**Background**

A distributor of tools to plumbers and drain firms wants a push-rod pipe camera. It has a long rod on a reel, a camera on the rod's end, a distance counter and a recording monitor, and one person carries it all on the back. Crews walk to places that a van or trolley can't reach. Cameras get damaged, and the distributor repairs them from stock, so spares must fit on site. It expects 500 a year at a middle price. The maker welds steel and turns and mills small parts. It can pay for five mould tools at most, and it welds by hand.

**Goals**

- Reach 80 m, in pipes of 70 to 300 mm, through sharp 90 degree elbows.
- Keep the picture upright however the rod twists.
- Show and record the distance to within 1 %.
- Run 4.3 hours on a charge.
- Be readable outdoors, kneeling or standing: the screen turns from 20 degrees or less to at least 50 degrees back from upright.
- Let the camera end be changed on site without soldering.

**Constraints**

- Mass 20 kg at most.
- Standing, with the screen covered, within 550 mm wide, 450 mm deep and 620 mm high, without straps and the rod's free end.
- The camera takes the buyers' centring skids, with a 38.3 mm bore and up to 0.3 kg.
- It carries a 512 Hz transmitter for the buyers' locators.
- The camera end withstands 10 m of water. The rest is splashed with dirty water.
- A stuck camera is pulled back with up to 800 N.
- The rod is pushed home against the counter with 150 N.
- The pack is swung on by one strap: 350 N.
- The monitor takes a 100 N knock from the side.
- The parked reel holds a 10 N pull on the rod.

**Design reasoning**

**What the brief comes down to**

Three cases shape the design: 80 m of springy rod in a pack of 20 kg, a 70 mm elbow, and rough handling. In a sharp 70 mm elbow, a 7 mm rod that uses the whole bore bends to a radius of about 219 mm. The reel may bend it about as far.

**Carrying 80 m of rod**

1. **The reel lies flat against the back.** With its axle across the shoulders, its 482 mm diameter alone would break the 450 mm depth limit. With the axle pointing at the wearer, the pack is about 400 mm deep with its monitor.

2. **An open wire cage holds the rod.** The rod springs outward, so it needs a rim and no core. Six 6 mm spokes and a 7 mm ring weigh about 0.9 kg. A drum of the same outline in 1 mm steel, open in front, would weigh about 3.5 kg and take the 18.8 kg pack past 20 kg. The cage also rinses clean.

3. **Four layers, 58 turns.** The innermost turn has a radius of 214 mm, so the 3.3 mm glass core strains by 1.65 / 214 = 0.8 %. One turn stays in at full reach, as a reserve. The other 57 pay out 79.8 m, and 0.4 m of rod and camera already stands in front of the counter.

4. **The frame is 22 x 2 mm stainless tube.** A moulded body would need the largest tool of all, and painted steel would rust where it is scraped. All tube bends have a 44 mm radius, so one bending tool serves. The cage overhangs the side tubes by 40 mm, where a hand can turn it. Below axle height, a guard of 1.5 mm aluminium shuts each side; without it, fingers could be caught between cage, frame and ground. It stands the usual 25 mm for fingers off the rim, so that its edge doesn't nip in its turn. With its sheet it takes 26.5 of the (550 - 482) / 2 = 34 mm that the width allows.

5. **The strap eyes are short, and of 7 mm wire.** At 350 N, the top eye's two legs see 350 x 22 / 67.3 = 114 MPa at the tube, against about 205 MPa yield. In 6 mm wire they would see 350 x 22 / 42.4 = 182 MPa, which is little to spare where an eye that gives way drops the pack.

**A welded frame and a free-running reel**

6. **Two self-aligning bearings, 180 mm apart,** accept a frame that is slightly out of line. The front one sits in a box on slotted holes, which take up 2.5 mm either way in the frame's depth.

7. **A pad brake on the 22 mm axle.** A hand lever squeezes disc springs to about 1200 N. At a friction of 0.2 this gives at least 1200 x 0.2 x 0.011 = 2.6 N m, or 11 N at the outer layer. The springs spread the lever's swing from a light drag to a full hold.

8. **A six-way slip ring** in the front box carries the rod's wires off the turning reel.

**Counting metres**

9. **A wheel on the rod does the measuring.** A sensor on the axle would be simpler, but the layers differ by 8 % in radius. The knurled wheel is 31.8 mm across, so one turn is 99.9 mm of rod. A spring on a rocker presses the rod to it with about 0.7 N/mm x 9.5 mm x 61/36 = 11 N.

10. **The counter hangs on a 3 mm folded bracket** on the front upright. The 150 N push twists its upright leg to 61 MPa in shear, against a yield of about 205 / √3 = 118 MPa.

**Getting round the elbow**

11. **A sprung neck joins rod and camera.** Of the 138 mm spring, 96 mm can bend. Its coils stay shut on the inside of the bend, so 90 degrees means a radius of about 96 / 1.57 + 9.5 = 71 mm on its axis. The rod's own core would strain by 1.65 / 71 = 2.3 % there, more than glass fibre should be asked to stand. A wire rope inside limits the spring's stretch.

12. **The camera head is 38 mm across and 58 mm long.** Even if the whole rigid 72 mm were 38 mm thick, it would need (38 + 72 / 2) / √2 = 52 mm of a 70 mm elbow.

13. **Weights level the camera.** An electronic horizon would need a sensor signal, and all five wires of the rod are taken: video, transmitter, lamps, supply and ground. The camera hangs on two ball bearings with brass below its axis, for an estimated 1.5 N mm, still to be tested.

14. **The neck unscrews at both ends.** A keyed plug would have to line up with the thread. Five sprung pins on five concentric rings connect wherever the thread stops.

15. **The rod's core ends in a crimped, bonded ferrule.** Its 30 mm bond has 311 mm² and sees 2.6 MPa at 800 N. I set the proof pull at 1000 N, or 3.2 MPa.

**Seeing the picture outdoors**

16. **The monitor hangs on the front, on hinges near its top.** It turns from 15 to 61 degrees back from upright. Friction washers hold it with an estimated 6 N m against 1.5 N m of weight. The folded aluminium shade shuts over the screen as a lid.

17. **Power.** An 11.1 V, 5.2 Ah pack holds 57.7 Wh. The rod's wires have about 4 ohms each. At 0.1 A in the camera's wire and 0.3 A in the common ground they lose 1.6 V, so a pack run down to 9.6 V leaves 8 V for a camera that needs 7 V.

**Making**

- Tube and wire: bent, coped, TIG-welded in jigs and polished.
- Plates, brackets, guards and shade: laser-cut, deburred and folded.
- Axle, guard bushes, rod end, neck and head: turned, in 304 where they are welded.
- Bearing blocks and encoder box: milled aluminium, since 500 a year doesn't pay for casting tools.
- Moulds: two ABS monitor shells, the silicone keypad and the silicone port cover. That makes four.
- Bought: rod, slip rings, bearings, camera module, transmitter, display, recorder, battery, connectors, knobs and straps.

**Assembly and service**

1. Weld the frame, and weld the cage to its axle.
2. Fit blocks, bearings and slip ring to the axle, and swing the reel in from the left. Screw down the rear block, slide the front box to the axle's shoulder and screw it down.
3. Fit the brake, then its stop plate.
4. Pot the rod's tail in its block on the bench, screw the block to the cage and plug in the lead.
5. Fit the counter, wind in the rod and pot its front end.
6. Screw on the neck, then the head.
7. Hang the monitor. The lead from the counter loops below it to allow the tilt. Screw on the guards, and add cushion and straps.

In service, neck and head each unscrew, and the counter comes off its bracket with one knob, though the rod still runs through it and its lead to the front box stays on. The brake lever's handle is set back a tooth as the pad wears.

**Check against the brief**

- Reach: met, 80.2 m.
- Pipes: the 70 mm elbow is met by geometry. Push through several bends and light in a 300 mm pipe are to be tested.
- Upright picture: to be tested. The drag of bearings and slip ring brushes against the 1.5 N mm is the risk.
- Distance: the wheel's size is 0.1 % off. Slip on a wet rod is to be tested.
- Run time: met, 57.7 Wh / 8 W = 7.2 hours, for 4.3 asked.
- Screen angle: met, 15 to 61 degrees, where 20 to 50 are needed. Reading in sunlight is to be tested.
- Change on site: two screwed joints and no soldering. Only the rod's end has spanner flats, so freeing a tight joint by hand is to be tested.
- Mass: met, 18.8 kg.
- Size: met, 535 x about 400 x 558 mm, within 550 x 450 x 620 mm.
- Skids: the fit is met, 38 mm in a 38.3 mm bore. With a 0.3 kg skid the neck is likely to droop: head and skid pull with about (3 + 3) x 140 = 840 N mm, and the spring's initial tension holds about 80 x 9.5 = 760 N mm. The spring must be wound tighter or of thicker wire, and then tested.
- 512 Hz: met by the bought transmitter. Its range through steel is to be tested.
- 10 m of water: O-rings at the screwed joints and round the windows, with the lens window bonded in its ring. To be tested.
- Splashes: to be tested. The monitor's key holes and loudspeaker slots are its weak places.
- 800 N pull: the bond is worked out. Rope, stops and rod are to be tested.
- 150 N push: the bracket is met at 61 MPa. The whole counter is to be tested.
- One strap: the top eye is met at 114 MPa. Whether the straps' clips close round its 7 mm wire is to be tested. The foot eye and the welds of both are to be tested.
- 100 N knock: met in the monitor's arms, which bend sideways with 50 x 140 / 75 = 93 MPa each, against 235 MPa yield, and in the mount base's 3 mm ears, which they twist with 3 x 50 x 185 / (38 x 3²) = 81 MPa in shear, against 136 MPa. The ABS bosses are to be tested.
- Parked reel: 11 N worked out, to be tested wet.
- Mould tools: met, four of at most five.
- Price: not costed.

These weak spots remain. The brake holds only about 10 m of hanging rod with its camera, and less with a skid, so the operator holds it down a deep shaft. A slip could hit someone below. Safe work over a shaft is missed until the counter has a clamp that stops the rod from running out when its handle is let go, always lets it be pulled back, locks open only for pipes that it can't fall down, and holds rod, camera end and skid: about 47 + 6 + 3 = 56 N. That could drag the pack, which then weighs only 184 - 47 - 6 = 131 N, so over a shaft the pack must be tied to something fixed. The clamp's grip on a wet jacket is to be tested. The reel has no end stop, and a hard pull past 80 m would bend the spokes. That stays open: the reel needs a stop at its last turn, or a tail anchor whose spokes withstand the pull. The cage clears the ground by 12 mm. The guards keep fingers out of that gap at the sides, but a hand can still get under the cage from the front or the back, so guards must shut it there too before release, and the manual must warn against it while the reel turns.

The model below has no clamp. The clamp's jaw, spring, handle and lock have still to be worked out, and the pack can't be released without it.

design.py (build123d, millimetres) builds the pieces and their assembly, and ends with product, the parts list, where each made piece names the folder of its shop programs. Its other words: bodies: what moves as one, the first standing still; joins: how the copies of a body hold; joints: a tree, each at 0 in the pose drawn; holds_by: the pair that keeps a setting, or hand, or load; stops: copies that meet at the end of a range; couples: gears, screws, belts and cables; springs: their two ends; cables: drawn only; order: each copy with the way it comes from, and how far; show: about six seconds of the product at work; bends: pressed aside as the other moves; yearly: how many are made in a year; spec: the ratings, loads, sizes and flows of such a product; tools: tool points with their payload. Part 1 of 4:

FILE: design.py
"""Push-rod pipe camera: 80 m reel in a back-pack frame, distance counter, self-levelling 38 mm head and recording monitor."""

import math

from build123d import *


# ---- Frame: polished 304 tube. Places are those of the tubes' centre lines
TUBE, TUBE_WALL, TUBE_BEND = 22, 2, 44
FRAME_X, FRAME_Y = 190, 118
TOP_Z, BAR_Z, LOW_Z, SKID_Z = 535, 210, 68, TUBE / 2
SKIN_Y = FRAME_Y + TUBE / 2  # the plates lie on the outside of the tubes
POST_X = 31
COPE_SHORT = 5  # a coped end stops this far from the other tube's middle
VENT = 3  # lets the welding gas out
CRUSH_SLEEVE = (8, 1.2)  # diameter and wall; the post's bolts clamp through it
PLATE = 2
BACK_W, BACK_T, BACK_LAP = 356, 4, 4
SLOT_W, SLOT_L, SLOT_PITCH, SLOT_COUNT, SLOT_LEAN = 14, 108, 22, 15, 13
STRIP_T, STRIP_H, STRIP_Z = 5, 38, 121
CUSHION_W, CUSHION_H, CUSHION_T, CUSHION_R = 340, 130, 10, 12
HOOK_X, HOOK_WIRE, HOOK_L, HOOK_TIP, HOOK_RISE, HOOK_BEND = 141, 6, 44, 19, 25, 6
EYE_WIRE, EYE_R = 7, 10
TOP_EYE_X, TOP_EYE_LEGS = 142, (12, 12)  # short, so that one eye bears twice the pack's weight
FOOT_EYE_AT, FOOT_EYE_LEGS, FOOT_EYE_DROP = (203, 55), (38, 14), 50

# ---- Cage and rod. Y is measured along the axle
AXLE_Z = 253
SPOKES, SPOKE_FIRST, SPOKE_WIRE, SPOKE_BEND = 6, 45, 6, 10
CAGE_R, CAGE_FRONT, CAGE_BACK = 238, -57, 66
SPOKE_ROOT_Y, SPOKE_KNEES = 43, (72, 125)
RING_R, RING_WIRE = 175, 7
RIM_GUARD_T, RIM_GUARD_OFF, RIM_GUARD_Z, RIM_GUARD_Y = 1.5, 25, (25, AXLE_Z), (109, 125)  # off the rim by the usual gap for fingers; Y is that of its walls and of its flanges' edges
GUARD_BUSH = (9, 10, 8)  # diameter, length and depth of the M5 thread
GUARD_PLACES = [(y, z) for y in (-FRAME_Y, FRAME_Y) for z in (75, 155)]  # its screws on the uprights
ROD, ROD_PITCH, COIL_FRONT = 7, 6.9, -47
COIL_LAYERS = (15, 15, 15, 13)
COIL_R = CAGE_R - SPOKE_WIRE / 2 - ROD / 2
LAYER_STEP = ROD_PITCH * math.sin(math.radians(60))
COIL_INNER_R = COIL_R - (len(COIL_LAYERS) - 1) * LAYER_STEP
TAIL_R, TAIL_Y, TAIL_AT, TAIL_BEND = 163, 49, 15, 156  # the round tail block's middle: radial, axial and tangential; the rod's bend from it to the coil
TAIL_D, TAIL_T, TAIL_EDGE, TAIL_SCREWS = 58, 20, 1.5, 36
TAIL_SUNK, TAIL_FLAT, TAIL_THREAD, TAIL_POUR = 4, 1, (10, 1), 3  # the rod's end starts inside the rim, and its socket stands on a flat
TAIL_PLATE_T, STAY_R, STAY_W = 4, 170, (22, 10)  # the plate's stay reaches the next spoke
BOOT_D, BOOT_TIP, BOOT_L, BOOT_BORE = 14, 9, 12, ROD - 0.3  # the rubber is stretched by 4 % on the jacket

# ---- Hub: two self-aligning bearings, brake behind, slip ring in front
HUB_BEARING = (15, 35, 14)  # 2202-2RS: they take the degree by which the welded frame is out of line
BORE_PLUG = (9, 8)  # diameter and length
SHAFT_D, SHAFT_BORE, SHAFT_SHOULDER, JOURNAL_L = 22, 8, 19, 13
FRONT_SEAT_Y, REAR_SEAT_Y = -51, SKIN_Y - HUB_BEARING[2]  # the shaft's shoulders
SHAFT_FRONT, SHAFT_BACK = FRONT_SEAT_Y - JOURNAL_L, REAR_SEAT_Y + JOURNAL_L
SHAFT_GLAND_Y, SHAFT_GLAND_ANGLE = 57, 75
HUB_PLATE_T, HUB_PLATE_NECK, HUB_PLATE_LAP, HUB_SLOT = 5, 28, 8, (9.5, 4.5)  # the slots take up 2.5 either way of the frame's depth
BLOCK_W, BLOCK_L, BLOCK_R, BLOCK_MOUTH, BLOCK_TOP, BLOCK_LOW = 44, 37, 1, 24, 21, AXLE_Z - BAR_Z - TUBE / 2 - HUB_PLATE_T
BLOCK_SCREWS, BLOCK_THREAD, BLOCK_RELIEF = 34, 11, 30
SEAT_PRESS, SMALL_SEAT_PRESS = 0.02, 0.01  # N7 seats of the hub's and of the counter's bearings
BOX_SEAL, BOX_GROOVE_W, BOX_GROOVE_DEPTH, M4_CLEAR = 32, 2, 1.15, 4.3  # the lids of both boxes squeeze an O-ring by 23 %
BOX_L, BOX_WALL_AT, BOX_HOLE, BOX_ROOM, BOX_PILOT, BOX_GLAND_AT, BOX_SCREWS = 52, (20, 26), 12, 30, 1, 44, (28, 26, 0, 22)
RING_FLANGE, RING_FLANGE_T, RING_BODY, RING_L, RING_PCD, RING_STUB = 27, 2.4, 12.5, 18, 21, (5, 6)  # capsule slip ring
HOSE, HOSE_SEAT = (4, 10, 18), (9.6, 6)  # bore, outside and length: 7 mm of it are free between shaft and slip ring
BRAKE_AT, BRAKE_DROP = 25.5, 5  # from the block's back, and below the axle
BUSH_D, BUSH_FLATS, BUSH_END = 21, 19, 33  # places in the brake are measured from the axle outward
BUSH_THREAD, BUSH_AT, BUSH_RELIEF, BUSH_BORE, BUSH_FLOOR = (18, 1), 15, (16.6, 1.5), 12.7, 23.8
BRAKE_PAD_D, BRAKE_PAD_AT, BRAKE_WASHER = 12.4, (5.5, 18), (4.3, 12, 1)
LEVER_L, LEVER_STUD, LEVER_HUB, LEVER_HUB_H, LEVER_H, LEVER_LEAN = 63, 16, 18.5, 26, 39, 8
DISC_SPRING = (6.2, 12.5, 0.7, 0.08)  # in the tilt: bore, outside, sheet and the cone's height as fitted; 0.3 free
BRAKE_SPRING, BRAKE_NEST = (*DISC_SPRING[:3], 0.14), 2  # the same discs, in two nests that face each other
STOP_T, TONGUE_END, TONGUE_LOW, TONGUE_TOP, EAR_AT, EAR_TOP = 4, 66, -9, 11, 52, 17  # the lever's stop: heights are taken from the lever's axis
GLAND_D, GLAND_THREAD, GLAND_AF, GLAND_H, GLAND_BORE = 8, 4, 11, 14, 4.6
PLUG_THREAD, PLUG_THREAD_AT, PLUG_NUT, PLUG_L = (8, 1), (4.5, 9.5), 11, 38  # round M8 connectors, IEC 61076-2-104

# ---- Counter. X runs back along the rod, Y across, Z up; the origin is the nip of the measuring wheel
COUNTER_YAW, COUNTER_PITCH, COUNTER_OFF = 10, 17, 60
BOLT_Z, BOLT_GAP, BOLT_HOLE, BOLT_AT = 356, 12, 5.3, (-25, -13)
COUNTER_HALF, COUNTER_LOW = 18, -31
COUNTER_OUTLINE = [(-54, COUNTER_LOW), (48, COUNTER_LOW), (48, 21), (21, 40), (-45, 40), (-45, 0), (-54, 0)]
ROLLER_D, ROLLER_ROOT, ROLLER_W, ROLLER_HUB, ROLLER_BORE, ROLLER_GROOVE = 24, 18, 12, 12, 8, 4
ROLLER_L = 2 * (COUNTER_HALF - PLATE) - 0.4
ROLLER_Z = (ROLLER_ROOT + ROD) / 2
ROLLER_FRONT, ROLLER_BACK, TIE_AT = -37, 36, (-37, 31)
ROLLER_LIFT = 0.8  # the upper guide rollers stand clear of a thick rod
EXIT_BEND, EXIT_TURNS = 145, ((35, 5), (70, 22), (105, 50))  # the rod's way into the cage: degrees round the bend, and the way across
AXLE_D, AXLE_THREAD = 7.94, 9
ARM_GAP, ARM_W, PINCH_HOLE = 0.5, 12, 11
POST_AT_X, POST_TOP_Z, POST_PEG, POST_D, POST_COLLAR, POST_NECK, POST_L = -25, 33, 4, 6, 2, 3, 8.5
PINCH_SPRING_D, PINCH_SPRING_WIRE, PINCH_SPRING_COILS, PINCH_SPRING_FREE, PINCH_SPRING_Y = 7, 0.8, 22, 30, -25
WHEEL_D, WHEEL_W, WHEEL_HUB, WHEEL_HUB_END, WHEEL_NOSE, WHEEL_GRUB_Y = 31.8, 8, 12, 13, 8.2, 9  # 100 mm of rod a turn
WHEEL_Z = (WHEEL_D + ROD) / 2
WHEEL_BEARING = (6, 13, 5)  # 686-2RS, stainless
ENCODER_W, ENCODER_H, ENCODER_L, ENCODER_R, ENCODER_SCREWS, LID_T = 40, 40, 30, 2, (30, 30), 1.5
ENCODER_ROOM, ENCODER_FLOOR, ENCODER_WELL, ENCODER_HOLE, ENCODER_GLAND_AT, HALL_SCREWS, HALL_THREAD = 30, 17.5, 14, 10.5, 23.5, 21, 5
ENCODER_NOSE, ENCODER_NOSE_L, ENCODER_SEAT_END = 17, 13, 10  # the nose holds one bearing 7.5 from the wheel's middle and 18 from the other
MAGNET_D, MAGNET_T, WHEEL_SHAFT_HEAD, HALL_PLUGS = 6, 2, 4, 8.5
SHELF_T, SHELF_X, SHELF_TOP = 3, (-54, -15), -1.5
SHELF_KNOB, SHELF_PIN = (-44, 5), (-25, 3)
KNOB_D, KNOB_H, KNOB_HUB, KNOB_HUB_H = 28, 15, 14, 7

# ---- Rod end, neck and head. Z is the optical axis; the head's pieces hang behind its face at z = 0
LEAD_BACK, LEAD_OUT, LEAD_BEND, LEAD_SAG = 54, 172, 100, 6
SLEEVE_L, SLEEVE_NOSE, SLEEVE_CONE, SLEEVE_FLATS, SLEEVE_FLATS_L, SOCKET_D, SOCKET_L, SPIGOT_L = 18, 13, 17, 14, 15.5, 21, 4, 10
CORD, CORD_ROOM, CORD_GROOVE = 1.5, 1.2, 2  # O-rings on a round seat are squeezed by 20 %
ROD_HOLE, ROD_MOUTH, JACKET_SEAL_AT, JACKET_END, ROD_CORE, CHAMBER_AT, CHAMBER_D = ROD + 0.2, (8.8, 2.2), 3.5, 7.5, 3.3, 11, 9
FERRULE_D, FERRULE_L, FERRULE_COLLAR, WIRE_SLOT, WIRE_SLOT_R = 5, 30, (8.8, 3), 1.5, 3.3
FILL_AT, FILL_D, SLEEVE_VENT_AT, SLEEVE_VENT = 8.5, 3, 42.5, 2  # epoxy is injected behind the ferrule's collar until it comes out in front
ROD_THREAD, ROD_SEAL, ROD_SEAL_END, SLEEVE_THREAD_END, BARREL_D, SLEEVE_END = (14, 1), 15, 21, 27, 12.4, 49
FITTING_BORE, INSERT_L, PIN_L, RING_PLATE_T, ROD_WIRE_R = 10, 5, 1, 2, 2.3
WAYS, TRACK_STEP, TRACK_W, TRACK_H = 5, 1.1, 0.8, 0.2  # from the axis outward: video, sonde, lamp, supply, ground
NECK_D, NECK_WIRE, NECK_L = 22, 3, 138
NECK_AT, SPIGOT_D = SLEEVE_L + SOCKET_L, NECK_D - 2 * NECK_WIRE - 0.05
GUARD_D, GUARD_WALL, SOCKET_SPIGOT_END, SOCKET_END, FITTING_END = 12.5, 1.5, 54, 61.5, 87.5  # the fittings' steel noses in the spring stand clear of it at 90 degrees
SONDE_AT, SONDE_L, SONDE_BORE = 58, 22, 5
ROPE, ROPE_STOP, ROPE_X, KEYHOLE, KEYHOLE_X = 1.5, (4, 5), -2.6, 4.4, 2.5
ROPE_TURNS, ROPE_COIL_R, LEAD_TURNS, LEAD_COIL_R = 3, 2.8, 2, 6.4  # slack for a 90 degree bend; the rope comes taut before the lead
NECK_LEAD_X, COIL_EASE, COIL_STEPS = 2, 10, 24  # where the lead lies in its keyholes, and the length in which a coil winds up
HEAD_D, SHELL_L, HEAD_L, HEAD_TAPER, HEAD_TAIL_D, COLLAR_D, COLLAR_L = 38, 46, 58, 7, 27, 25, 4
LED_OPENING, LENS_RING_D, SAPPHIRE_D, SAPPHIRE_T = 32, 20, 15, 2
SHELL_LIP, WINDOW_SEAT, WINDOW_T, WINDOW_PLAY, WINDOW_SEAL_AT, LENS_SUNK = 1, 33.4, 4, 0.1, 2, 0.3
LENS_RING_STEP, LENS_RING_SPIGOT, LENS_BORE, WEB_AT, WEB_T, WEB_HOLE = 21, 16, 13.4, 8, 2, (5, 13.2)
LEDS, LED_R, LED_PADS, BOARD_T = 12, 13, (1.1, 14), 1.6
SHELL_BORE, SHELL_THREAD, SHELL_SEAL = 34.2, (35, 0.75), 35.6
BASE_AT, BASE_BORE, BASE_RELIEF, SPACER_BORE, LED_WIRE_HOLE = 32, 15.5, 33.6, 31.6, 2
LEVEL_BEARING = (10, 19, 5)  # 6800-ZZ, lightly oiled
WEIGHT_D, WEIGHT_AT, WEIGHT_DISC, WEIGHT_HUB, WEIGHT_CUT, WEIGHT_CORNER, CAMERA_SCREWS, CAMERA_SCREW_Y = 27, 20, 3, 15, -2, 2.5, 18, -5
COUNTERWEIGHT_T, CAMERA_THREAD = 6, 6.5
SPINDLE_BORE, SPINDLE_HEAD, SPINDLE_SLOT, LEVEL_PLAY = 7.5, 12.5, 2, 0.02
BRUSH_D, BRUSH_POST, BRUSH_LUG, BRUSH_CLIP_AT = 6.9, 4, (4.8, 1.6, 1.2), 37.5  # the brush sleeve rides on its own post, 0.3 clear of the spindle all round
CONTACT_AT, CONTACT_D, NECK_THREAD, NECK_SEAL = 46, 16.9, (18, 1), 19
LED_WIRE_R, WIRE_ROOM_D = (12, 14.2, 15.2), 26.5  # the LED wires pass outside the swinging weights
FACE_OUT = NECK_AT + NECK_L + COLLAR_L + HEAD_L

# ---- Monitor. X across, Y up the screen, Z out of it; the shells part at z = 0
MONITOR_AT, MONITOR_LEAN = (0, -203, 232), 15
CASE_W, CASE_H, CASE_R, CASE_EDGE, CASE_FRONT, CASE_BACK, WALL, DRAFT = 254, 209, 8, 4, 8, 32, 3, 1
FLOOR_Z, CEILING_Z = WALL - CASE_BACK, CASE_FRONT - WALL
SCREEN, SCREEN_STEP, SCREEN_Y, SCREEN_BEVEL, RECESS = (206, 121), (228, 140), 23, 1.2, 1
KEY_PANEL, KEY_Y = (214, 36), -78.5
SINGLE_KEYS, KEY_D = (-92, -73, -15, 4, 23), 11
CLUSTERS, CLUSTER_STEP, CLUSTER_KEY_D = (-44, 52), 10.5, 8
LAMP_AT, LAMP_D = (-82.5, KEY_Y + 5), 3
POWER_X, BUMPER, BUMPER_X = 90, (8, 16, 2), 117
PORT, PORT_Y, PORT_Z, PORT_DEPTH = (94, 18), -36.5, -16, 3.5
SIDE_PANEL, SIDE_PANEL_Y, SIDE_PANEL_X = (58, 19), 47, 126.1
COVER_T, COVER_LIP, TETHER_D, TETHER_OFF, TETHER_L, COVER_OPEN = 4.5, (24, 5, 2.5, 2), 3.5, 40, (33, 20), (19, 9)  # lip: length, reach, rise, thickness
COVER_GRIP = 0.5  # the shut cover is squeezed in its recess
SOCKET_Y, CARD_Y, CARD_SLOT, CARD_SOCKET = -10, -57, (16, 3), (15, 14, 2.4)
PANEL, PANEL_PLATE_T = (211, 127, 5.5), 1.5  # 9 inch display module
PANEL_SEAT, PANEL_BED, PANEL_BED_SQUEEZED = (213.4, 129.4), 1.5, 1
PANEL_SCREWS = [(x, SCREEN_Y + y) for x in (-113, 113) for y in (-45, 45)]
CASE_SCREWS, CASE_POST_Z = [(-82, 94), (82, 94), (-112, -93), (112, -93)], -6
KEY_BOARD, KEY_BOARD_X, KEY_BOARD_Z, KEY_MAT_T, SWITCH_H, KEY_PLUG = (176, 37), -14, -0.5, 1, 2.5, (0, KEY_Y + 11)
KEY_GAP, KEY_RIM_SQUEEZE = 0.35, 0.6
KEY_SCREWS = [(x, KEY_Y + y) for x in (-82.5, -24, 33, 68) for y in (-12, 12)]
BATTERY, BATTERY_Y, FOAM, FOAM_R = (112, 67, 19.5), 45, (100, 50, 10), 3
RECORDER, RECORDER_AT, RECORDER_SCREWS = (100, 54), (-70, -46, -19), (84, 44)
POWER_BOARD, POWER_BOARD_AT, POWER_SCREWS = (76, 50), (45, -32, -24), (68, 42)
POWER_PLUGS = {"battery": (-13, 20), "charger": (-24, 20), "button": (23, -19), "lead": (-17, -19), "recorder": (-32, 0)}  # on the board
SPEAKER_D, SPEAKER_AT, LEAD_SOCKET_AT = 28, (90, 35), (-85, -86)
YOKE_X, YOKE_ROWS = 66, (66, 92)
YOKE_SCREWS = [(x, y) for x in (-YOKE_X, YOKE_X) for y in YOKE_ROWS]
RIB_T, RIB_H, LONG_RIB_L, LONG_RIB_FALL, CROSS_RIB_FALL = 1.8, 9, 106, (45, 1), (25, 3)  # a fall: its length, and the height at its end

# ---- Shade. Its origin is on the knobs' axis, Z along the lid
SHADE_AT, SHADE_OPEN, SHADE_SEAT_X, SHADE_WASHER_D, SHADE_WASHER_BORE = (87.5, -11), 4.5, 126.4, 16, 5.2
CHEEK_X, CHEEK_T, CHEEK_LOW, CHEEK_END, HOOD_Z = 133, 2, -17, 63, (-26, 50)
LID_Y, LID_SHEET, LID_HALF, LID_Z, LID_FLANGE, LID_FLANGE_Z = 25, 2, 131, (-42, 223), 8, (74, 199)
SHADE_SPRING = (5.2, 10, 0.5, 0.06)  # disc spring: bore, outside, sheet and the cone's height as fitted; 0.25 free
NUT_PLATE, NUT_SEAT_X, NUT_PLAY, NUT_RIB, NUT_LIP = (18, 16, 2), 123.6, 0.2, 2.3, 5
LOCK_NUT_H, SHADE_STUD = 5, 25
LID_SCREWS = [(x, z) for x in (-120, 120) for z in (-14, 16)]
NOTCH_W, NOTCH_Z = 34, 18  # clears the front post when the monitor is tilted
BOLT_NOTCH_W, BOLT_NOTCH_Z = 20, 32  # clears the post's upper bolt
TAIL_NOTCH_X, TAIL_NOTCH_Z = -12, -28  # the lid's tail swings past the counter's bracket

# ---- Monitor mount
MOUNT_HALF, MOUNT_T, MOUNT_REACH, MOUNT_SCREWS = 110, 3, 35, (180, 20)
ARM_T, ARM_SCREWS = 5, [(-157, 112), (-157, 130)]
PIVOT_AT, FRICTION_D, FRICTION_T, YOKE_Y = (88.5, -45), 18, 2, (57, 101)
TILT_MOST, STOP_PIN, STOP_R, STOP_LUG = 46, (5, 10), 20, (5, 9)  # a dowel in each arm meets a lug of the yoke
STOP_PRESS = 0.02  # the dowel's seat is reamed so much under its size
ARM_X = MOUNT_HALF - MOUNT_T - ARM_T
YOKE_HALF = ARM_X - FRICTION_T

# ---- Straps as they hang. Pads: rows of x, y, z, width, thickness and twist. Webbing: x, y, z and the way across
SNAP_DROP, SNAP_WIRE, SNAP_PLAY, WEBBING, WEBBING_T = 47, 3, 0.2, 25, 1.6
LEFT_PAD = [(-142, 150, 474, 28, 5, 5), (-142, 151, 468, 50, 7, 5), (-138, 153, 452, 70, 8, 4), (-133, 156, 420, 84, 8, 2), (-134, 158, 375, 82, 8, 0),
            (-143, 158, 300, 66, 8, 0), (-162, 158, 200, 54, 8, 0), (-178, 158, 125, 54, 8, 0), (-187, 158, 88, 54, 8, 0), (-193, 158, 62, 30, 6, 0)]
RIGHT_PAD = [(141, 149, 474, 28, 5, 26), (141, 150, 466, 40, 7, 28), (139, 153, 448, 60, 8, 28), (136, 158, 415, 80, 8, 24), (134, 162, 355, 82, 8, 22),
             (125, 164, 310, 64, 8, 28), (121, 163, 250, 54, 8, 26), (135, 162, 170, 54, 8, 16), (175, 158, 100, 54, 8, 4), (193, 158, 62, 30, 6, 0)]
STRAP_RUN = [(243, 136, 22, 0.3, 0.3, 0.9), (237, 150, 26, 0.7, 0.1, 0.7), (222, 159, 34, 0.7, 0, 0.7), (203, 158, 48, 0.8, 0, 0.6), (191, 158, 72, 1, 0, 0.2)]
STRAP_TAIL = [(x, y, z, a, 1, 0) for x, y, z, a in ((244, 134, 30, 0.3), (240, 134, 67, 0.5), (237, 133, 101, 0.3), (244, 131, 118, 0), (256, 129, 114, 0), (281, 124, 100, 0), (311, 118, 84, 0))]
HEM_L, HEM_T = 14, 4

LOW, HIGH = (Align.CENTER, Align.CENTER, Align.MIN), (Align.CENTER, Align.CENTER, Align.MAX)
SIDES = (-1, 1)


# ======== Places

def facing(point, way, across=None):
    """The place whose z points along way."""
    return Location(Plane(point, x_dir=across, z_dir=way))


def sin(angle):
    return math.sin(math.radians(angle))


def cos(angle):
    return math.cos(math.radians(angle))


def grid(width, height, x=0, y=0):
    return [(x + i * width / 2, y + k * height / 2) for i in SIDES for k in SIDES]


def on_reel(angle):
    """x radial, y along the axle, z the way that the cage turns to pay out."""
    return Pos(0, 0, AXLE_Z) * Rot(0, -angle, 0)


def spot(place, x=0, y=0, z=0):
    return [round(v, 3) for v in (place * Pos(x, y, z)).position]


def way(place, x, y, z):
    return [round(v, 6) for v in (place * Pos(x, y, z)).position - place.position]


FRONT, REAR, UP, DOWN, RIGHT, LEFT = (0, -1, 0), (0, 1, 0), (0, 0, 1), (0, 0, -1), (1, 0, 0), (-1, 0, 0)
FLIP = Rot(180, 0, 0)
SHAFT = on_reel(SHAFT_GLAND_ANGLE) * Rot(-90, 0, 0)
TAIL = on_reel(SPOKE_FIRST)
TAIL_BLOCK = facing((TAIL_R, TAIL_Y, TAIL_AT), REAR, RIGHT)  # in the tail's own places
TAIL_BORE = facing((0, TAIL_SUNK - TAIL_D / 2, 0), REAR, RIGHT)  # in the block's own places
TAIL_MOUTH, TAIL_FACE = TAIL_AT + TAIL_D / 2 + BOOT_L, TAIL_D - TAIL_SUNK - TAIL_FLAT
TAIL_END = TAIL * TAIL_BLOCK * TAIL_BORE
TAIL_SOCKET = TAIL_END * Pos(0, 0, TAIL_FACE)
BOX = facing((0, FRONT_SEAT_Y, AXLE_Z), FRONT, RIGHT)
BLOCK = facing((0, SKIN_Y, AXLE_Z), FRONT, RIGHT)
BRAKE = facing((0, SKIN_Y - BRAKE_AT, AXLE_Z - BRAKE_DROP), LEFT, UP)
BOLTS = Pos(POST_X, -FRAME_Y, BOLT_Z) * Rot(0, 0, COUNTER_YAW)
COUNTER = BOLTS * Pos(0, COUNTER_OFF, 0) * Rot(0, COUNTER_PITCH, 0) * Pos(-BOLT_AT[0], 0, -BOLT_AT[1])
ENCODER = COUNTER * facing((0, -COUNTER_HALF, WHEEL_Z), FRONT, RIGHT)
COUNTER_SOCKET = ENCODER * facing((ENCODER_W / 2, 0, ENCODER_GLAND_AT), RIGHT)
LEAD_END = (-LEAD_OUT - LEAD_BEND * sin(LEAD_SAG), 0, -LEAD_BEND * (1 - cos(LEAD_SAG)))
LEAD_WAY = (-cos(LEAD_SAG), 0, -sin(LEAD_SAG))
NOSE = COUNTER * facing(LEAD_END, LEAD_WAY, FRONT)
HEAD = NOSE * Pos(0, 0, FACE_OUT)
MONITOR = Pos(MONITOR_AT) * Rot(90 - MONITOR_LEAN, 0, 0)
SHADE = MONITOR * Pos(0, *SHADE_AT) * Rot(-SHADE_OPEN, 0, 0)
PIVOT = MONITOR * Pos(0, *PIVOT_AT)
PORT_FLOOR_X = CASE_W / 2 - PORT_DEPTH
KEYS = [(x, KEY_Y, KEY_D) for x in SINGLE_KEYS] + [(x + i * CLUSTER_STEP, KEY_Y + k * CLUSTER_STEP, CLUSTER_KEY_D) for x in CLUSTERS for i, k in ((0, 0), (-1, 0), (1, 0), (0, -1), (0, 1))]
FIXED_AXLES = [(ROLLER_FRONT, ROLLER_Z + ROLLER_LIFT), (ROLLER_FRONT, -ROLLER_Z), (ROLLER_BACK, ROLLER_Z + ROLLER_LIFT), TIE_AT]
ROCKER_AXLES = [(ROLLER_BACK, -ROLLER_Z), (0, -ROLLER_Z)]


def across_counter(x, z, y=0, side=1):
    return COUNTER * facing((x, y, z), (0, side, 0), RIGHT)


def behind_monitor(y, z):
    """A point of the monitor's side view, as y and z of the frame."""
    return tuple(spot(MONITOR, 0, y, z)[1:])


def top_eye(side):
    return facing((side * TOP_EYE_X, SKIN_Y + TOP_EYE_LEGS[0], TOP_Z), DOWN, REAR)


def foot_eye(side):
    return facing((side * FOOT_EYE_AT[0], SKIN_Y + EYE_WIRE / 2, FOOT_EYE_AT[1]), (0, side, 0), (side * cos(FOOT_EYE_DROP), 0, -sin(FOOT_EYE_DROP)))


def top_snap(side):
    return Pos(side * TOP_EYE_X, SKIN_Y + TOP_EYE_LEGS[0] + EYE_R, TOP_Z - SNAP_PLAY) * Rot(0, 0, 90)


def foot_snap(side):
    return foot_eye(side) * facing((EYE_R, 0, 0), LEFT, UP)


def top_ring(side):
    return top_snap(side) * Rot(0, 0, (LEFT_PAD if side < 0 else RIGHT_PAD)[0][5] - 90)


def foot_ring(side):
    return foot_snap(side) * Rot(0, 0, -side * 25)


def port_cover(side, out=0, tilt=0):
    return MONITOR * facing((side * (PORT_FLOOR_X + out), PORT_Y, PORT_Z), (side, 0, 0), (0, 0, -side)) * Pos(0, -out * sin(tilt), 0) * Rot(tilt, 0, 0)


# ======== Ways of building

def broken(profile):
    """An outline of (r, z) or (r, z, chamfer) corners, with its chamfers drawn."""
    out = []
    for before, corner, after in zip(profile[-1:] + profile[:-1], profile, profile[1:] + profile[:1]):
        if len(corner) == 2:
            out.append(corner)
            continue
        for other in (before, after):
            share = corner[2] / math.dist(corner[:2], other[:2])
            out.append(tuple(corner[i] + (other[i] - corner[i]) * share for i in (0, 1)))
    return out


def turned(profile):
    with BuildPart() as piece:
        with BuildSketch(Plane.XZ):
            Polygon(*broken(profile), align=None)
        revolve(axis=Axis.Z)
    return piece.part


def ring(bore, outside, height, z=0):
    return turned([(bore / 2, z), (outside / 2, z), (outside / 2, z + height), (bore / 2, z + height)])


def seal_groove(face):
    """The O-ring's groove in the rim of a box."""
    return ring(BOX_SEAL, BOX_SEAL + 2 * BOX_GROOVE_W, BOX_GROOVE_DEPTH, face - BOX_GROOVE_DEPTH)


def flats(across, z0, z1):
    """What two spanner flats take from a turned piece."""
    with BuildPart() as waste:
        with Locations(*[(s * across, 0, z0) for s in SIDES]):
            Box(across, 2 * across, z1 - z0, align=LOW)
    return waste.part


def bent(points, radius, d, wall=0):
    with BuildPart() as piece:
        with BuildLine() as path:
            FilletPolyline(*points, radius=radius)
        with BuildSketch(Plane(points[0], z_dir=Vector(points[1]) - Vector(points[0]))):
            Circle(d / 2)
            if wall:
                Circle(d / 2 - wall, mode=Mode.SUBTRACT)
        sweep(path=path.line)
    return piece.part


def folded(points, sheet):
    """The section of a sheet with square bends at a radius of one thickness; points lie on its middle."""
    points = [Vector(p) for p in points]
    legs = [(b - a).normalized() for a, b in zip(points, points[1:])]
    inward = [legs[0].cross(legs[1]).cross(leg) * sheet / 2 for leg in legs]
    with BuildSketch() as section:
        with BuildLine():
            Line(points[0] - inward[0], points[0] + inward[0])
            Line(points[-1] - inward[-1], points[-1] + inward[-1])
            for side in SIDES:
                at = points[0] + side * inward[0]
                for k, corner in enumerate(points[1:-1]):
                    bend_start = corner - 1.5 * sheet * legs[k] + side * inward[k]
                    Line(at, bend_start)
                    at = corner + 1.5 * sheet * legs[k + 1] + side * inward[k + 1]
                    TangentArc(bend_start, at, tangent=legs[k])
                Line(at, points[-1] + side * inward[-1])
        make_face()
    return section.sketch


def drafted(width, height, corner, z0, z1, x=0, y=0):
    """A rounded block that has its full size at z0 and draws in toward z1."""
    with BuildPart() as block:
        with BuildSketch(Plane.XY.offset(z0)):
            with Locations((x, y)):
                RectangleRounded(width, height, corner)
        if z1 > z0:
            extrude(amount=z1 - z0, taper=DRAFT)
        else:
            extrude(amount=z0 - z1, dir=DOWN, taper=DRAFT)
    return block.part


def peg(d, tip, root):
    """A drafted boss or core pin, d across at its tip."""
    return turned([(0, tip), (d / 2, tip), (d / 2 + abs(root - tip) * math.tan(math.radians(DRAFT)), root), (0, root)])


# ======== Frame

def side_path(side):
    x = side * FRAME_X
    return [(0, FRAME_Y, TOP_Z), (x, FRAME_Y, TOP_Z), (x, FRAME_Y, SKID_Z), (x, -FRAME_Y, SKID_Z), (x, -FRAME_Y, BAR_Z), (0, -FRAME_Y, BAR_Z)]


SIDE_VENT_Z = (BAR_Z + SKID_Z) / 2 + 40
HANDLE_PATH = [(0, FRAME_Y - COPE_SHORT, TOP_Z), (0, -FRAME_Y, TOP_Z), (0, -FRAME_Y, BAR_Z + COPE_SHORT)]
HANDLE_COPES = [(FRAME_Y, TOP_Z), (-FRAME_Y, BAR_Z)]
HANDLE_VENT_Y = FRAME_Y - 2 * TUBE
HOOK_PATH = [(0, 0, 0), (HOOK_L, 0, 0), (HOOK_L, -HOOK_TIP, 0)]


def make_right_side():
    with BuildPart() as side:
        add(bent(side_path(1), TUBE_BEND, TUBE, TUBE_WALL))
        with Locations(*[facing((FRAME_X, y, z), RIGHT) for y, z in GUARD_PLACES]):
            Cylinder(GUARD_BUSH[0] / 2 + 0.05, TUBE, align=LOW, mode=Mode.SUBTRACT)
        with Locations(facing((FRAME_X, -FRAME_Y, SIDE_VENT_Z), REAR)):
            Cylinder(VENT / 2, TUBE, align=LOW, mode=Mode.SUBTRACT)
    return side.part


def make_left_side():
    with BuildPart() as side:
        add(mirror(make_right_side(), Plane.YZ, mode=Mode.PRIVATE))
    return side.part


def make_handle():
    with BuildPart() as handle:
        add(bent(HANDLE_PATH, TUBE_BEND, TUBE, TUBE_WALL))
        with Locations(*[facing((0, y, z), RIGHT) for y, z in HANDLE_COPES]):
            Cylinder(TUBE / 2, 2 * TUBE, mode=Mode.SUBTRACT)
        with Locations(*[Pos(-POST_X, 0, 0) * BOLTS * facing((0, 0, s * BOLT_GAP / 2), REAR) for s in SIDES]):
            Cylinder(CRUSH_SLEEVE[0] / 2 + 0.05, 2 * TUBE, mode=Mode.SUBTRACT)
        with Locations((0, HANDLE_VENT_Y, TOP_Z)):
            Cylinder(VENT / 2, TUBE, align=HIGH, mode=Mode.SUBTRACT)
    return handle.part


def make_crush_sleeve():
    d, wall = CRUSH_SLEEVE
    return ring(d - 2 * wall, d, TUBE, -TUBE / 2)


def make_cross_tube():
    with BuildPart() as tube:
        with BuildSketch(Plane.YZ):
            Circle(TUBE / 2)
            Circle(TUBE / 2 - TUBE_WALL, mode=Mode.SUBTRACT)
        extrude(amount=FRAME_X - COPE_SHORT, both=True)
        with Locations((-FRAME_X, 0), (FRAME_X, 0)):
            Cylinder(TUBE / 2, 2 * TUBE, mode=Mode.SUBTRACT)
        Cylinder(VENT / 2, TUBE, align=HIGH, mode=Mode.SUBTRACT)
    return tube.part


def make_back_plate():
    middle = (BAR_Z + LOW_Z) / 2
    with BuildPart() as plate:
        with BuildSketch() as outline:
            with Locations((0, middle)):
                Rectangle(BACK_W, BAR_Z - LOW_Z + 2 * BACK_LAP)
            with Locations((0, BAR_Z)):  # carries the bearing block
                Rectangle(BLOCK_W, AXLE_Z + BLOCK_W / 2 - BAR_Z, align=(Align.CENTER, Align.MIN))
            fillet(outline.vertices(), 3)
            with Locations((0, middle)), GridLocations(SLOT_PITCH, 0, SLOT_COUNT, 1):
                SlotOverall(SLOT_L, SLOT_W, rotation=90 + SLOT_LEAN, mode=Mode.SUBTRACT)
            with Locations(*grid(BLOCK_SCREWS, BLOCK_SCREWS, y=AXLE_Z)):
                Circle(M4_CLEAR / 2, mode=Mode.SUBTRACT)
            with Locations((0, AXLE_Z)):
                Circle(BLOCK_RELIEF / 2, mode=Mode.SUBTRACT)
        extrude(amount=BACK_T)
    return plate.part


def make_hub_plate():  # lies on the front bar, clear of the post's weld, and carries the slip ring box
    across, along, _, middle = BOX_SCREWS
    with BuildPart() as plate:
        with BuildSketch() as outline:
            with Locations((0, FRONT_SEAT_Y - middle)):
                Rectangle(BLOCK_W, BOX_L)
            with Locations((0, -FRAME_Y - HUB_PLATE_LAP)):
                Rectangle(HUB_PLATE_NECK, BOX_L, align=(Align.CENTER, Align.MIN))
            fillet(outline.vertices(), 3)
            with Locations(*grid(across, along, y=FRONT_SEAT_Y - middle)):
                SlotOverall(*HUB_SLOT, rotation=90, mode=Mode.SUBTRACT)
        extrude(amount=HUB_PLATE_T)
    return plate.part


def make_front_strip():
    with BuildPart() as strip:
        with BuildSketch():
            RectangleRounded(2 * FRAME_X + 2 * BACK_LAP, STRIP_H, 2)
            with Locations(*grid(*MOUNT_SCREWS)):
                Circle(5 / 2, mode=Mode.SUBTRACT)
        extrude(amount=STRIP_T)
    return strip.part


def make_guard_bush():  # is welded into the upright's outer wall, and gives the guard's screw its thread
    d, length, deep = GUARD_BUSH
    return turned([(0, -length), (d / 2, -length), (d / 2, 0), (5 / 2, 0), (5 / 2, -deep), (0, -deep)])


def make_rim_guard():  # leaves bare the upper half of the rim, which the hand turns
    near, far = FRAME_X + (TUBE + RIM_GUARD_T) / 2, CAGE_R + SPOKE_WIRE / 2 + RIM_GUARD_OFF + RIM_GUARD_T / 2
    (wall, edge), (low, high) = RIM_GUARD_Y, RIM_GUARD_Z
    section = folded([(near, -edge), (near, -wall), (far, -wall), (far, wall), (near, wall), (near, edge)], RIM_GUARD_T)
    with BuildPart() as guard:
        with BuildSketch(Plane.XY.offset((low + high) / 2)):
            add(section)
        extrude(amount=(high - low) / 2, both=True)
        with Locations(*[facing((near, y, z), RIGHT) for y, z in GUARD_PLACES]):
            Cylinder(5.5 / 2, 2 * RIM_GUARD_T, mode=Mode.SUBTRACT)
    return guard.part


def make_cushion():
    with BuildPart() as cushion:
        with BuildSketch():
            RectangleRounded(CUSHION_W, CUSHION_H, CUSHION_R)
        extrude(amount=CUSHION_T)
    return cushion.part


def make_hook():
    return bent(HOOK_PATH, HOOK_BEND + HOOK_WIRE / 2, HOOK_WIRE)


def make_eye(legs):
    with BuildPart() as eye:
        with BuildLine() as path:
            Line((-legs[0], -EYE_R), (0, -EYE_R))
            CenterArc((0, 0), EYE_R, -90, 180)
            Line((0, EYE_R), (-legs[1], EYE_R))
        with BuildSketch(Plane((-legs[0], -EYE_R, 0), z_dir=RIGHT)):
            Circle(EYE_WIRE / 2)
        sweep(path=path.line)
    return eye.part


def make_top_eye():
    return make_eye(TOP_EYE_LEGS)


def make_foot_eye():
    return make_eye(FOOT_EYE_LEGS)


# ======== Cage, rod and hub

SPOKE_PATH = [(SHAFT_D / 2, SPOKE_ROOT_Y, 0), (SPOKE_KNEES[0], SPOKE_ROOT_Y, 0), (SPOKE_KNEES[1], CAGE_BACK, 0), (CAGE_R, CAGE_BACK, 0),
              (CAGE_R, CAGE_FRONT, 0), (RING_R + RING_WIRE / 2, CAGE_FRONT, 0)]
JOURNAL = HUB_BEARING[0] / 2 - 0.006  # g6: both blocks slide off by hand
SHAFT_PROFILE = [(HOSE_SEAT[0] / 2, SHAFT_FRONT, 0.8), (JOURNAL, SHAFT_FRONT, 0.8), (JOURNAL, FRONT_SEAT_Y), (SHAFT_SHOULDER / 2, FRONT_SEAT_Y), (SHAFT_SHOULDER / 2, FRONT_SEAT_Y + 2),
                 (SHAFT_D / 2, FRONT_SEAT_Y + 3.5), (SHAFT_D / 2, REAR_SEAT_Y - 3.5), (SHAFT_SHOULDER / 2, REAR_SEAT_Y - 2), (SHAFT_SHOULDER / 2, REAR_SEAT_Y), (JOURNAL, REAR_SEAT_Y),
                 (JOURNAL, SHAFT_BACK, 0.8), (SHAFT_BORE / 2, SHAFT_BACK), (SHAFT_BORE / 2, SHAFT_FRONT + HOSE_SEAT[1]), (HOSE_SEAT[0] / 2, SHAFT_FRONT + HOSE_SEAT[1])]
BRAKE_PAD_PROFILE = [(0, BRAKE_PAD_AT[0]), (BRAKE_PAD_D / 2, BRAKE_PAD_AT[0]), (BRAKE_PAD_D / 2, BRAKE_PAD_AT[1], 0.3), (0, BRAKE_PAD_AT[1])]
BUSH_SEAT, BUSH_THREAD_END, BUSH_FLATS_AT = BLOCK_W / 2, BLOCK_W / 2 - BUSH_RELIEF[1], BUSH_END - 8
BUSH_PROFILE = [(BUSH_BORE / 2, BUSH_AT, 0.3), (BUSH_THREAD[0] / 2, BUSH_AT, 0.7), (BUSH_THREAD[0] / 2, BUSH_THREAD_END), (BUSH_RELIEF[0] / 2, BUSH_THREAD_END), (BUSH_RELIEF[0] / 2, BUSH_SEAT),
                (BUSH_D / 2, BUSH_SEAT), (BUSH_D / 2, BUSH_END, 0.8), (8 / 2, BUSH_END), (8 / 2, BUSH_FLOOR), (BUSH_BORE / 2, BUSH_FLOOR)]
BUSH_HOLE_DEPTH = BUSH_SEAT - BUSH_AT + 2
BRAKE_SPRINGS_AT = BRAKE_PAD_AT[1] + BRAKE_WASHER[2] + BRAKE_NEST * BRAKE_SPRING[2] + BRAKE_SPRING[3]  # where their rims meet
BRAKE_STUD_AT = 2 * BRAKE_SPRINGS_AT - BRAKE_PAD_AT[1]
TAIL_PROFILE = [(0, -TAIL_T / 2), (TAIL_D / 2, -TAIL_T / 2, TAIL_EDGE), (TAIL_D / 2, TAIL_T / 2, 0.5), (0, TAIL_T / 2)]
TAIL_SCREW_PLACES = [(s * TAIL_SCREWS / 2, 0) for s in SIDES]
BOOT_SEAT, TAIL_THREAD_AT = JACKET_SEAL_AT + CORD_GROOVE, TAIL_FACE - GLAND_THREAD - 2
TAIL_POUR_PLACES = [(0, TAIL_SUNK - TAIL_D / 2 + z) for z in (FILL_AT, TAIL_THREAD_AT - 2)]


def make_spoke():
    return bent(SPOKE_PATH, SPOKE_BEND, SPOKE_WIRE)


def make_cage_ring():
    with BuildPart() as hoop:
        Torus(RING_R, RING_WIRE / 2)
    return hoop.part


def make_hub_shaft():
    with BuildPart() as shaft:
        add(turned(SHAFT_PROFILE))
        with Locations(facing((SHAFT_D / 2, 0, SHAFT_GLAND_Y), LEFT)):  # M8 x 1 for the lead's gland, which is set in thread sealant
            Cylinder(GLAND_D / 2, GLAND_THREAD + 2, align=LOW, mode=Mode.SUBTRACT)
            Cylinder(7 / 2, SHAFT_D / 2, align=LOW, mode=Mode.SUBTRACT)
    return shaft.part


def make_coil():
    turns = [[(COIL_R - k * LAYER_STEP, COIL_FRONT + (n + k % 2 / 2) * ROD_PITCH) for n in range(count)] for k, count in enumerate(COIL_LAYERS)]
    with BuildPart() as coil:
        with BuildSketch():
            with Locations(*[turn for layer in turns for turn in layer]):
                Circle(ROD / 2)
            Polygon(*[layer[0] for layer in turns], *[layer[-1] for layer in turns[::-1]], align=None)
        revolve(axis=Axis.Y)
    return coil.part


def rod_end(start=0):
    """The rod's jacket ends behind its seal, and the bare core goes on through the ferrule."""
    core_end = CHAMBER_AT + FERRULE_L
    return turned([(0, start), (ROD / 2, start), (ROD / 2, JACKET_END), (ROD_CORE / 2, JACKET_END), (ROD_CORE / 2, core_end), (0, core_end)])


def make_rod_tail():
    centre = (TAIL_R - TAIL_BEND, TAIL_MOUTH)
    with BuildPart() as tail:
        with BuildLine(Plane.XZ.offset(-TAIL_Y)) as path:
            CenterArc(centre, TAIL_BEND, 0, math.degrees(math.atan2(centre[1], centre[0])))
        with BuildSketch(Plane((TAIL_R, TAIL_Y, TAIL_MOUTH))):
            Circle(ROD / 2)
        sweep(path=path.line)
        add(TAIL_BLOCK * TAIL_BORE * rod_end(-TAIL_SUNK - BOOT_L))
    return tail.part


def make_tail_block():  # the rod's tail is potted in its cross bore, as its front is in the sleeve
    with BuildPart() as block:
        add(turned(TAIL_PROFILE))
        with Locations(*TAIL_SCREW_PLACES):
            Cylinder(M4_CLEAR / 2, TAIL_T, mode=Mode.SUBTRACT)
        with Locations(TAIL_BORE):  # the boot's seat, the ferrule's shoulder and chamber, and the socket's thread and flat
            add(turned([(0, -TAIL_SUNK), (BOOT_D / 2, -TAIL_SUNK), (BOOT_D / 2, BOOT_SEAT), (ROD_HOLE / 2, BOOT_SEAT), (ROD_HOLE / 2, CHAMBER_AT), (CHAMBER_D / 2, CHAMBER_AT),
                        (CHAMBER_D / 2, TAIL_THREAD_AT), (TAIL_THREAD[0] / 2, TAIL_THREAD_AT), (TAIL_THREAD[0] / 2, TAIL_FACE), (0, TAIL_FACE)]), mode=Mode.SUBTRACT)
            with Locations((0, 0, TAIL_FACE)):
                Box(TAIL_D, TAIL_D, TAIL_FLAT, align=LOW, mode=Mode.SUBTRACT)
        with Locations(*TAIL_POUR_PLACES):  # the epoxy's way in and the air's way out; the plate covers both
            Cylinder(TAIL_POUR / 2, TAIL_T, align=LOW, mode=Mode.SUBTRACT)
    return block.part


def make_tail_plate():  # is welded to two spokes, so that the block can't turn about either
    tip = Vector(STAY_R * cos(360 / SPOKES) - TAIL_R, STAY_R * sin(360 / SPOKES) + TAIL_AT)
    along, across, (root, end) = tip.normalized(), Vector(-tip.Y, tip.X).normalized(), (w / 2 for w in STAY_W)
    with BuildPart() as plate:
        with BuildSketch() as outline:
            Circle(TAIL_D / 2)
            Polygon(-root * across, tip + end * (along - across), tip + end * (along + across), root * across, align=None)
            fillet(outline.vertices().filter_by(lambda v: Vector(v).length > TAIL_D), 3)
            fillet(outline.vertices().filter_by(lambda v: v.Y > 1 and Vector(v).length < TAIL_D), 10)
            with Locations(*TAIL_SCREW_PLACES):
                Circle(4 / 2, mode=Mode.SUBTRACT)
        extrude(amount=TAIL_PLATE_T)
    return plate.part


def make_rod_boot():  # seals on the jacket, and leads the rod out of the block without a hard edge
    tip = -TAIL_SUNK - BOOT_L
    return turned([(BOOT_BORE / 2, BOOT_SEAT), (BOOT_D / 2 - 0.05, BOOT_SEAT, 0.5), (BOOT_D / 2 - 0.05, -TAIL_SUNK), (BOOT_TIP / 2, tip), (ROD / 2 + 0.3, tip), (BOOT_BORE / 2, tip + 3)])


def block_outline():
    with BuildSketch() as outline:
        with Locations((0, -BLOCK_LOW)):
            RectangleRounded(BLOCK_W, BLOCK_LOW + BLOCK_TOP, BLOCK_R, align=(Align.CENTER, Align.MIN))
    return outline.sketch


def hub_block(length, relief, *screwed):
    """What the two black blocks share: outline, bearing seat, and four M4 threads in each face at screwed."""
    seat, width = (HUB_BEARING[1] - SEAT_PRESS) / 2, HUB_BEARING[2]
    with BuildPart() as block:
        extrude(block_outline(), amount=length)
        add(turned([(0, 0), (seat + 0.4, 0), (seat, 0.4), (seat, width), (BLOCK_RELIEF / 2, width), (BLOCK_RELIEF / 2, relief), (0, relief)]), mode=Mode.SUBTRACT)
        with Locations(*[(x, y, z) for z in screwed for x, y in grid(BLOCK_SCREWS, BLOCK_SCREWS)]):
            Cylinder(4 / 2, 2 * BLOCK_THREAD, mode=Mode.SUBTRACT)
    return block.part


def make_bearing_block():  # the back plate shuts its bearing in
    with BuildPart() as block:
        add(hub_block(BLOCK_L, HUB_BEARING[2] + 1, 0, BLOCK_L))
        Cylinder(BLOCK_MOUTH / 2, BLOCK_L, align=LOW, mode=Mode.SUBTRACT)
        with Locations(facing((-BLOCK_W / 2, -BRAKE_DROP, BRAKE_AT), RIGHT)):  # the brake bush's thread, and the pad's guide
            Cylinder(BUSH_THREAD[0] / 2, BUSH_HOLE_DEPTH - 1.5, align=LOW, mode=Mode.SUBTRACT)
            Cylinder((BUSH_THREAD[0] - BUSH_THREAD[1]) / 2, BUSH_HOLE_DEPTH, align=LOW, mode=Mode.SUBTRACT)
            Cylinder(BUSH_BORE / 2, BLOCK_W / 2, align=LOW, mode=Mode.SUBTRACT)
    return block.part


def make_slip_ring_box():
    with BuildPart() as box:
        add(hub_block(BOX_L, BOX_WALL_AT[0], BOX_L))
        Cylinder(BOX_HOLE / 2, BOX_L, align=LOW, mode=Mode.SUBTRACT)
        with Locations((0, 0, BOX_WALL_AT[1])):
            Cylinder(RING_FLANGE / 2 + 0.05, BOX_L, align=LOW, mode=Mode.SUBTRACT)  # centres the slip ring
            with Locations((0, 0, BOX_PILOT)):
                Cylinder(BOX_ROOM / 2, BOX_L, align=LOW, mode=Mode.SUBTRACT)
            with PolarLocations(RING_PCD / 2, 3, start_angle=-90):
                Cylinder(3 / 2, BOX_WALL_AT[1] - BOX_WALL_AT[0], align=HIGH, mode=Mode.SUBTRACT)
        with Locations(facing((0, 0, BOX_GLAND_AT), REAR)):
            Cylinder(GLAND_D / 2, BLOCK_TOP, align=LOW, mode=Mode.SUBTRACT)
        with Locations(*[facing((x, -BLOCK_LOW, z), REAR) for x, z in grid(*BOX_SCREWS)]):
            Cylinder(4 / 2, BLOCK_THREAD, align=LOW, mode=Mode.SUBTRACT)
        add(seal_groove(BOX_L), mode=Mode.SUBTRACT)
    return box.part


def make_box_lid():
    with BuildPart() as lid:
        with BuildSketch():
            add(block_outline())
            with Locations(*grid(BLOCK_SCREWS, BLOCK_SCREWS)):
                Circle(M4_CLEAR / 2, mode=Mode.SUBTRACT)
        extrude(amount=PLATE)
    return lid.part


def make_bore_plug():  # keeps water out of the hollow shaft
    d, length = BORE_PLUG
    return turned([(0, -length), (d / 2, -length, 1), (d / 2, 0), (0, 0)])


def make_brake_pad():  # hollowed to the shaft, on which it bears with 10 MPa
    with BuildPart() as pad:
        add(turned(BRAKE_PAD_PROFILE))
        with Locations(facing((BRAKE_DROP, 0, 0), REAR)):
            Cylinder(SHAFT_D / 2, 2 * BRAKE_PAD_D, mode=Mode.SUBTRACT)
    return pad.part


def make_brake_bush():  # holds pad and springs, and gives the lever a steel thread
    with BuildPart() as bush:
        add(turned(BUSH_PROFILE))
        add(flats(BUSH_FLATS, BUSH_FLATS_AT, BUSH_END), mode=Mode.SUBTRACT)
    return bush.part


def make_brake_stop():  # covers the block's face; its tongue stands between lever and cage, and its ear ends the lever's swing
    low, top, ear = (z - BRAKE_DROP for z in (TONGUE_LOW, TONGUE_TOP, EAR_TOP))
    with BuildPart() as stop:
        with BuildSketch() as outline:
            Polygon((0, low), (0, top), (ear - top - EAR_AT, top), (-EAR_AT, ear), (-TONGUE_END, ear), (-TONGUE_END, 0), (-BLOCK_W, low), align=None)
            fillet(outline.vertices().filter_by(lambda v: v.X < 0), 2)
            add(block_outline())
            with Locations((BLOCK_W / 2, 0)):  # it slides over the shaft, once the lever is screwed in
                SlotCenterToCenter(BLOCK_W, BLOCK_MOUTH, mode=Mode.SUBTRACT)
            with Locations(*grid(BLOCK_SCREWS, BLOCK_SCREWS)):
                Circle(M4_CLEAR / 2, mode=Mode.SUBTRACT)
        extrude(amount=STOP_T)
    return stop.part

def make_brake_lever():
    with BuildPart() as lever:
        for x, z, w, h in [(0, 0.7 * LEVER_HUB_H, 11.5, 9), (0.3 * LEVER_L, 0.86 * LEVER_HUB_H, 10, 8), (0.65 * LEVER_L, LEVER_H - 8, 12, 8), (LEVER_L, LEVER_H - 4, 12.5, 7.5)]:
            with BuildSketch(Plane((x, 0, z), x_dir=REAR, z_dir=RIGHT)):
                Ellipse(w / 2, h / 2)
        loft()
        fillet(lever.edges().group_by(Axis.X)[-1], 1.8)
        add(turned([(0, -LEVER_STUD), (4, -LEVER_STUD, 0.8), (4, 0), (6.5, 0, 0.5), (6.5, 6), (LEVER_HUB / 2, 6), (LEVER_HUB / 2 - 1, LEVER_HUB_H, 1.2), (0, LEVER_HUB_H)]))
    return lever.part


def make_slip_ring():
    with BuildPart() as stator:
        add(turned([(4.1, 0), (RING_FLANGE / 2, 0), (RING_FLANGE / 2, RING_FLANGE_T), (RING_BODY / 2, RING_FLANGE_T), (RING_BODY / 2, RING_L, 0.5), (2, RING_L), (2, RING_L - 2), (4.1, RING_L - 2)]))
        with PolarLocations(RING_PCD / 2, 3, start_angle=-90):
            Hole(3.2 / 2)
    return stator.part


def make_slip_ring_rotor():
    d, length = RING_STUB
    return turned([(1.6, -length), (d / 2, -length, 0.4), (d / 2, 0), (3.95, 0), (3.95, RING_L - 2.2), (0, RING_L - 2.2), (0, 0), (1.6, 0)])


def make_gland():
    with BuildPart() as gland:
        add(turned([(0, -GLAND_THREAD), (GLAND_D / 2, -GLAND_THREAD, 0.4), (GLAND_D / 2, 0), (4.5, 0), (4.5, GLAND_H, 1.5), (0, GLAND_H)]))
        for z, height in ((0, 3), (5.5, 6)):
            with BuildSketch(Plane.XY.offset(z)):
                RegularPolygon(GLAND_AF / 2, 6, major_radius=False)
            extrude(amount=height)
        Hole(GLAND_BORE / 2)
    return gland.part


def make_panel_socket(mount):
    d, top = PLUG_THREAD[0], PLUG_THREAD_AT[1]
    with BuildPart() as socket:
        with BuildSketch():
            RegularPolygon(mount / 2 + 1, 6, major_radius=False)
        extrude(amount=2.5)
        add(turned([(0, -GLAND_THREAD), (mount / 2, -GLAND_THREAD, 0.4), (mount / 2, 0), (d / 2, 0), (d / 2, top, 0.4), (2.9, top), (2.9, 3), (0, 3)]))
    return socket.part


def make_cable_plug():
    d, (start, top) = PLUG_THREAD[0], PLUG_THREAD_AT
    return turned([(0, 3), (2.75, 3), (2.75, top), (d / 2, top), (d / 2, start), (PLUG_NUT / 2, start, 0.4), (PLUG_NUT / 2, 14, 0.4), (4, 14), (4, 16), (PLUG_NUT / 2 - 0.5, 16, 0.4),
                   (PLUG_NUT / 2 - 0.5, 29), (3.5, 32), (3.5, PLUG_L), (2.2, PLUG_L), (2.2, 18), (0, 18)])


# ======== Counter

ROCKER_HALF = COUNTER_HALF + ARM_GAP
SHELF_Y = TUBE / 2 - COUNTER_OFF  # the bracket's face on the front post
BOLT_HOLES = [(BOLT_AT[0] - s * BOLT_GAP / 2 * sin(COUNTER_PITCH), BOLT_AT[1] + s * BOLT_GAP / 2 * cos(COUNTER_PITCH)) for s in SIDES]
ROLLER_PROFILE = [(ROLLER_BORE / 2, -ROLLER_L / 2), (ROLLER_HUB / 2, -ROLLER_L / 2, 0.4), (ROLLER_HUB / 2, -ROLLER_W / 2), (ROLLER_D / 2, -ROLLER_W / 2, 0.4),
                  (ROLLER_D / 2, ROLLER_W / 2, 0.4), (ROLLER_HUB / 2, ROLLER_W / 2), (ROLLER_HUB / 2, ROLLER_L / 2, 0.4), (ROLLER_BORE / 2, ROLLER_L / 2)]
WHEEL_SEAT = COUNTER_HALF - ENCODER_NOSE_L  # the wheel's nose lies on the first bearing
WHEEL_PROFILE = [(WHEEL_BEARING[0] / 2, -WHEEL_HUB_END), (WHEEL_HUB / 2, -WHEEL_HUB_END, 0.4), (WHEEL_HUB / 2, -WHEEL_W / 2), (WHEEL_D / 2, -WHEEL_W / 2, 0.5), (WHEEL_D / 2, WHEEL_W / 2, 0.5),
                 (WHEEL_NOSE / 2, WHEEL_W / 2), (WHEEL_NOSE / 2, WHEEL_SEAT), (WHEEL_BEARING[0] / 2, WHEEL_SEAT)]
WHEEL_SHAFT_D, WHEEL_SHAFT_END = WHEEL_BEARING[0] - 0.01, COUNTER_HALF + ENCODER_SEAT_END
WHEEL_SHAFT_PROFILE = [(0, -WHEEL_HUB_END), (WHEEL_SHAFT_D / 2, -WHEEL_HUB_END, 0.4), (WHEEL_SHAFT_D / 2, WHEEL_SHAFT_END), (4, WHEEL_SHAFT_END), (4, WHEEL_SHAFT_END + WHEEL_SHAFT_HEAD),
                       (3.05, WHEEL_SHAFT_END + WHEEL_SHAFT_HEAD), (3.05, WHEEL_SHAFT_END + WHEEL_SHAFT_HEAD - MAGNET_T), (0, WHEEL_SHAFT_END + WHEEL_SHAFT_HEAD - MAGNET_T)]
POST_PROFILE = [(0, -PLATE), (POST_PEG / 2 - 0.1, -PLATE, 0.3), (POST_PEG / 2 - 0.1, 0), (POST_D / 2, 0), (POST_D / 2, POST_COLLAR), (POST_NECK / 2, POST_COLLAR),
                (POST_NECK / 2, POST_L), (POST_D / 2, POST_L), (POST_D / 2, POST_L + 1.5, 0.3), (0, POST_L + 1.5)]
PINCH_SPRING_L = POST_TOP_Z + ROLLER_Z - 2 * POST_NECK


def make_counter_frame():
    y, z = COUNTER_HALF - PLATE / 2, COUNTER_LOW + PLATE / 2
    section = folded([(-y, 45), (-y, z), (y, z), (y, 45)], PLATE)
    with BuildPart() as frame:
        with BuildSketch(Plane.YZ):
            add(section)
        extrude(amount=60, both=True)
        with BuildSketch(Plane.XZ) as side:
            Polygon(*COUNTER_OUTLINE, align=None)
            fillet([v for v in side.vertices() if v.Y > COUNTER_LOW], 3)
            with Locations(*FIXED_AXLES):
                Circle(M4_CLEAR / 2, mode=Mode.SUBTRACT)
            with Locations(ROCKER_AXLES[0]):
                Circle(ROLLER_BORE / 2, mode=Mode.SUBTRACT)
            with Locations(ROCKER_AXLES[1]):
                Circle(PINCH_HOLE / 2, mode=Mode.SUBTRACT)
        extrude(amount=COUNTER_HALF, both=True, mode=Mode.INTERSECT)
        with BuildSketch(Plane.XZ):  # the near wall carries the encoder box and the spring
            with Locations((0, WHEEL_Z + 15)):
                SlotCenterToCenter(30, ENCODER_NOSE + 0.5, rotation=90)
            with Locations(*grid(*ENCODER_SCREWS, y=WHEEL_Z)):
                Circle(CLINCH_NUTS[3][0] / 2)
            with Locations((POST_AT_X, POST_TOP_Z)):
                Circle(POST_PEG / 2)
        extrude(amount=COUNTER_HALF, mode=Mode.SUBTRACT)
        with BuildSketch(Plane.XY.offset(COUNTER_LOW)):
            with Locations(SHELF_KNOB):
                Circle(CLINCH_NUTS[5][0] / 2)
            with Locations(SHELF_PIN):
                Circle(4.2 / 2)
        extrude(amount=PLATE, mode=Mode.SUBTRACT)
    return frame.part
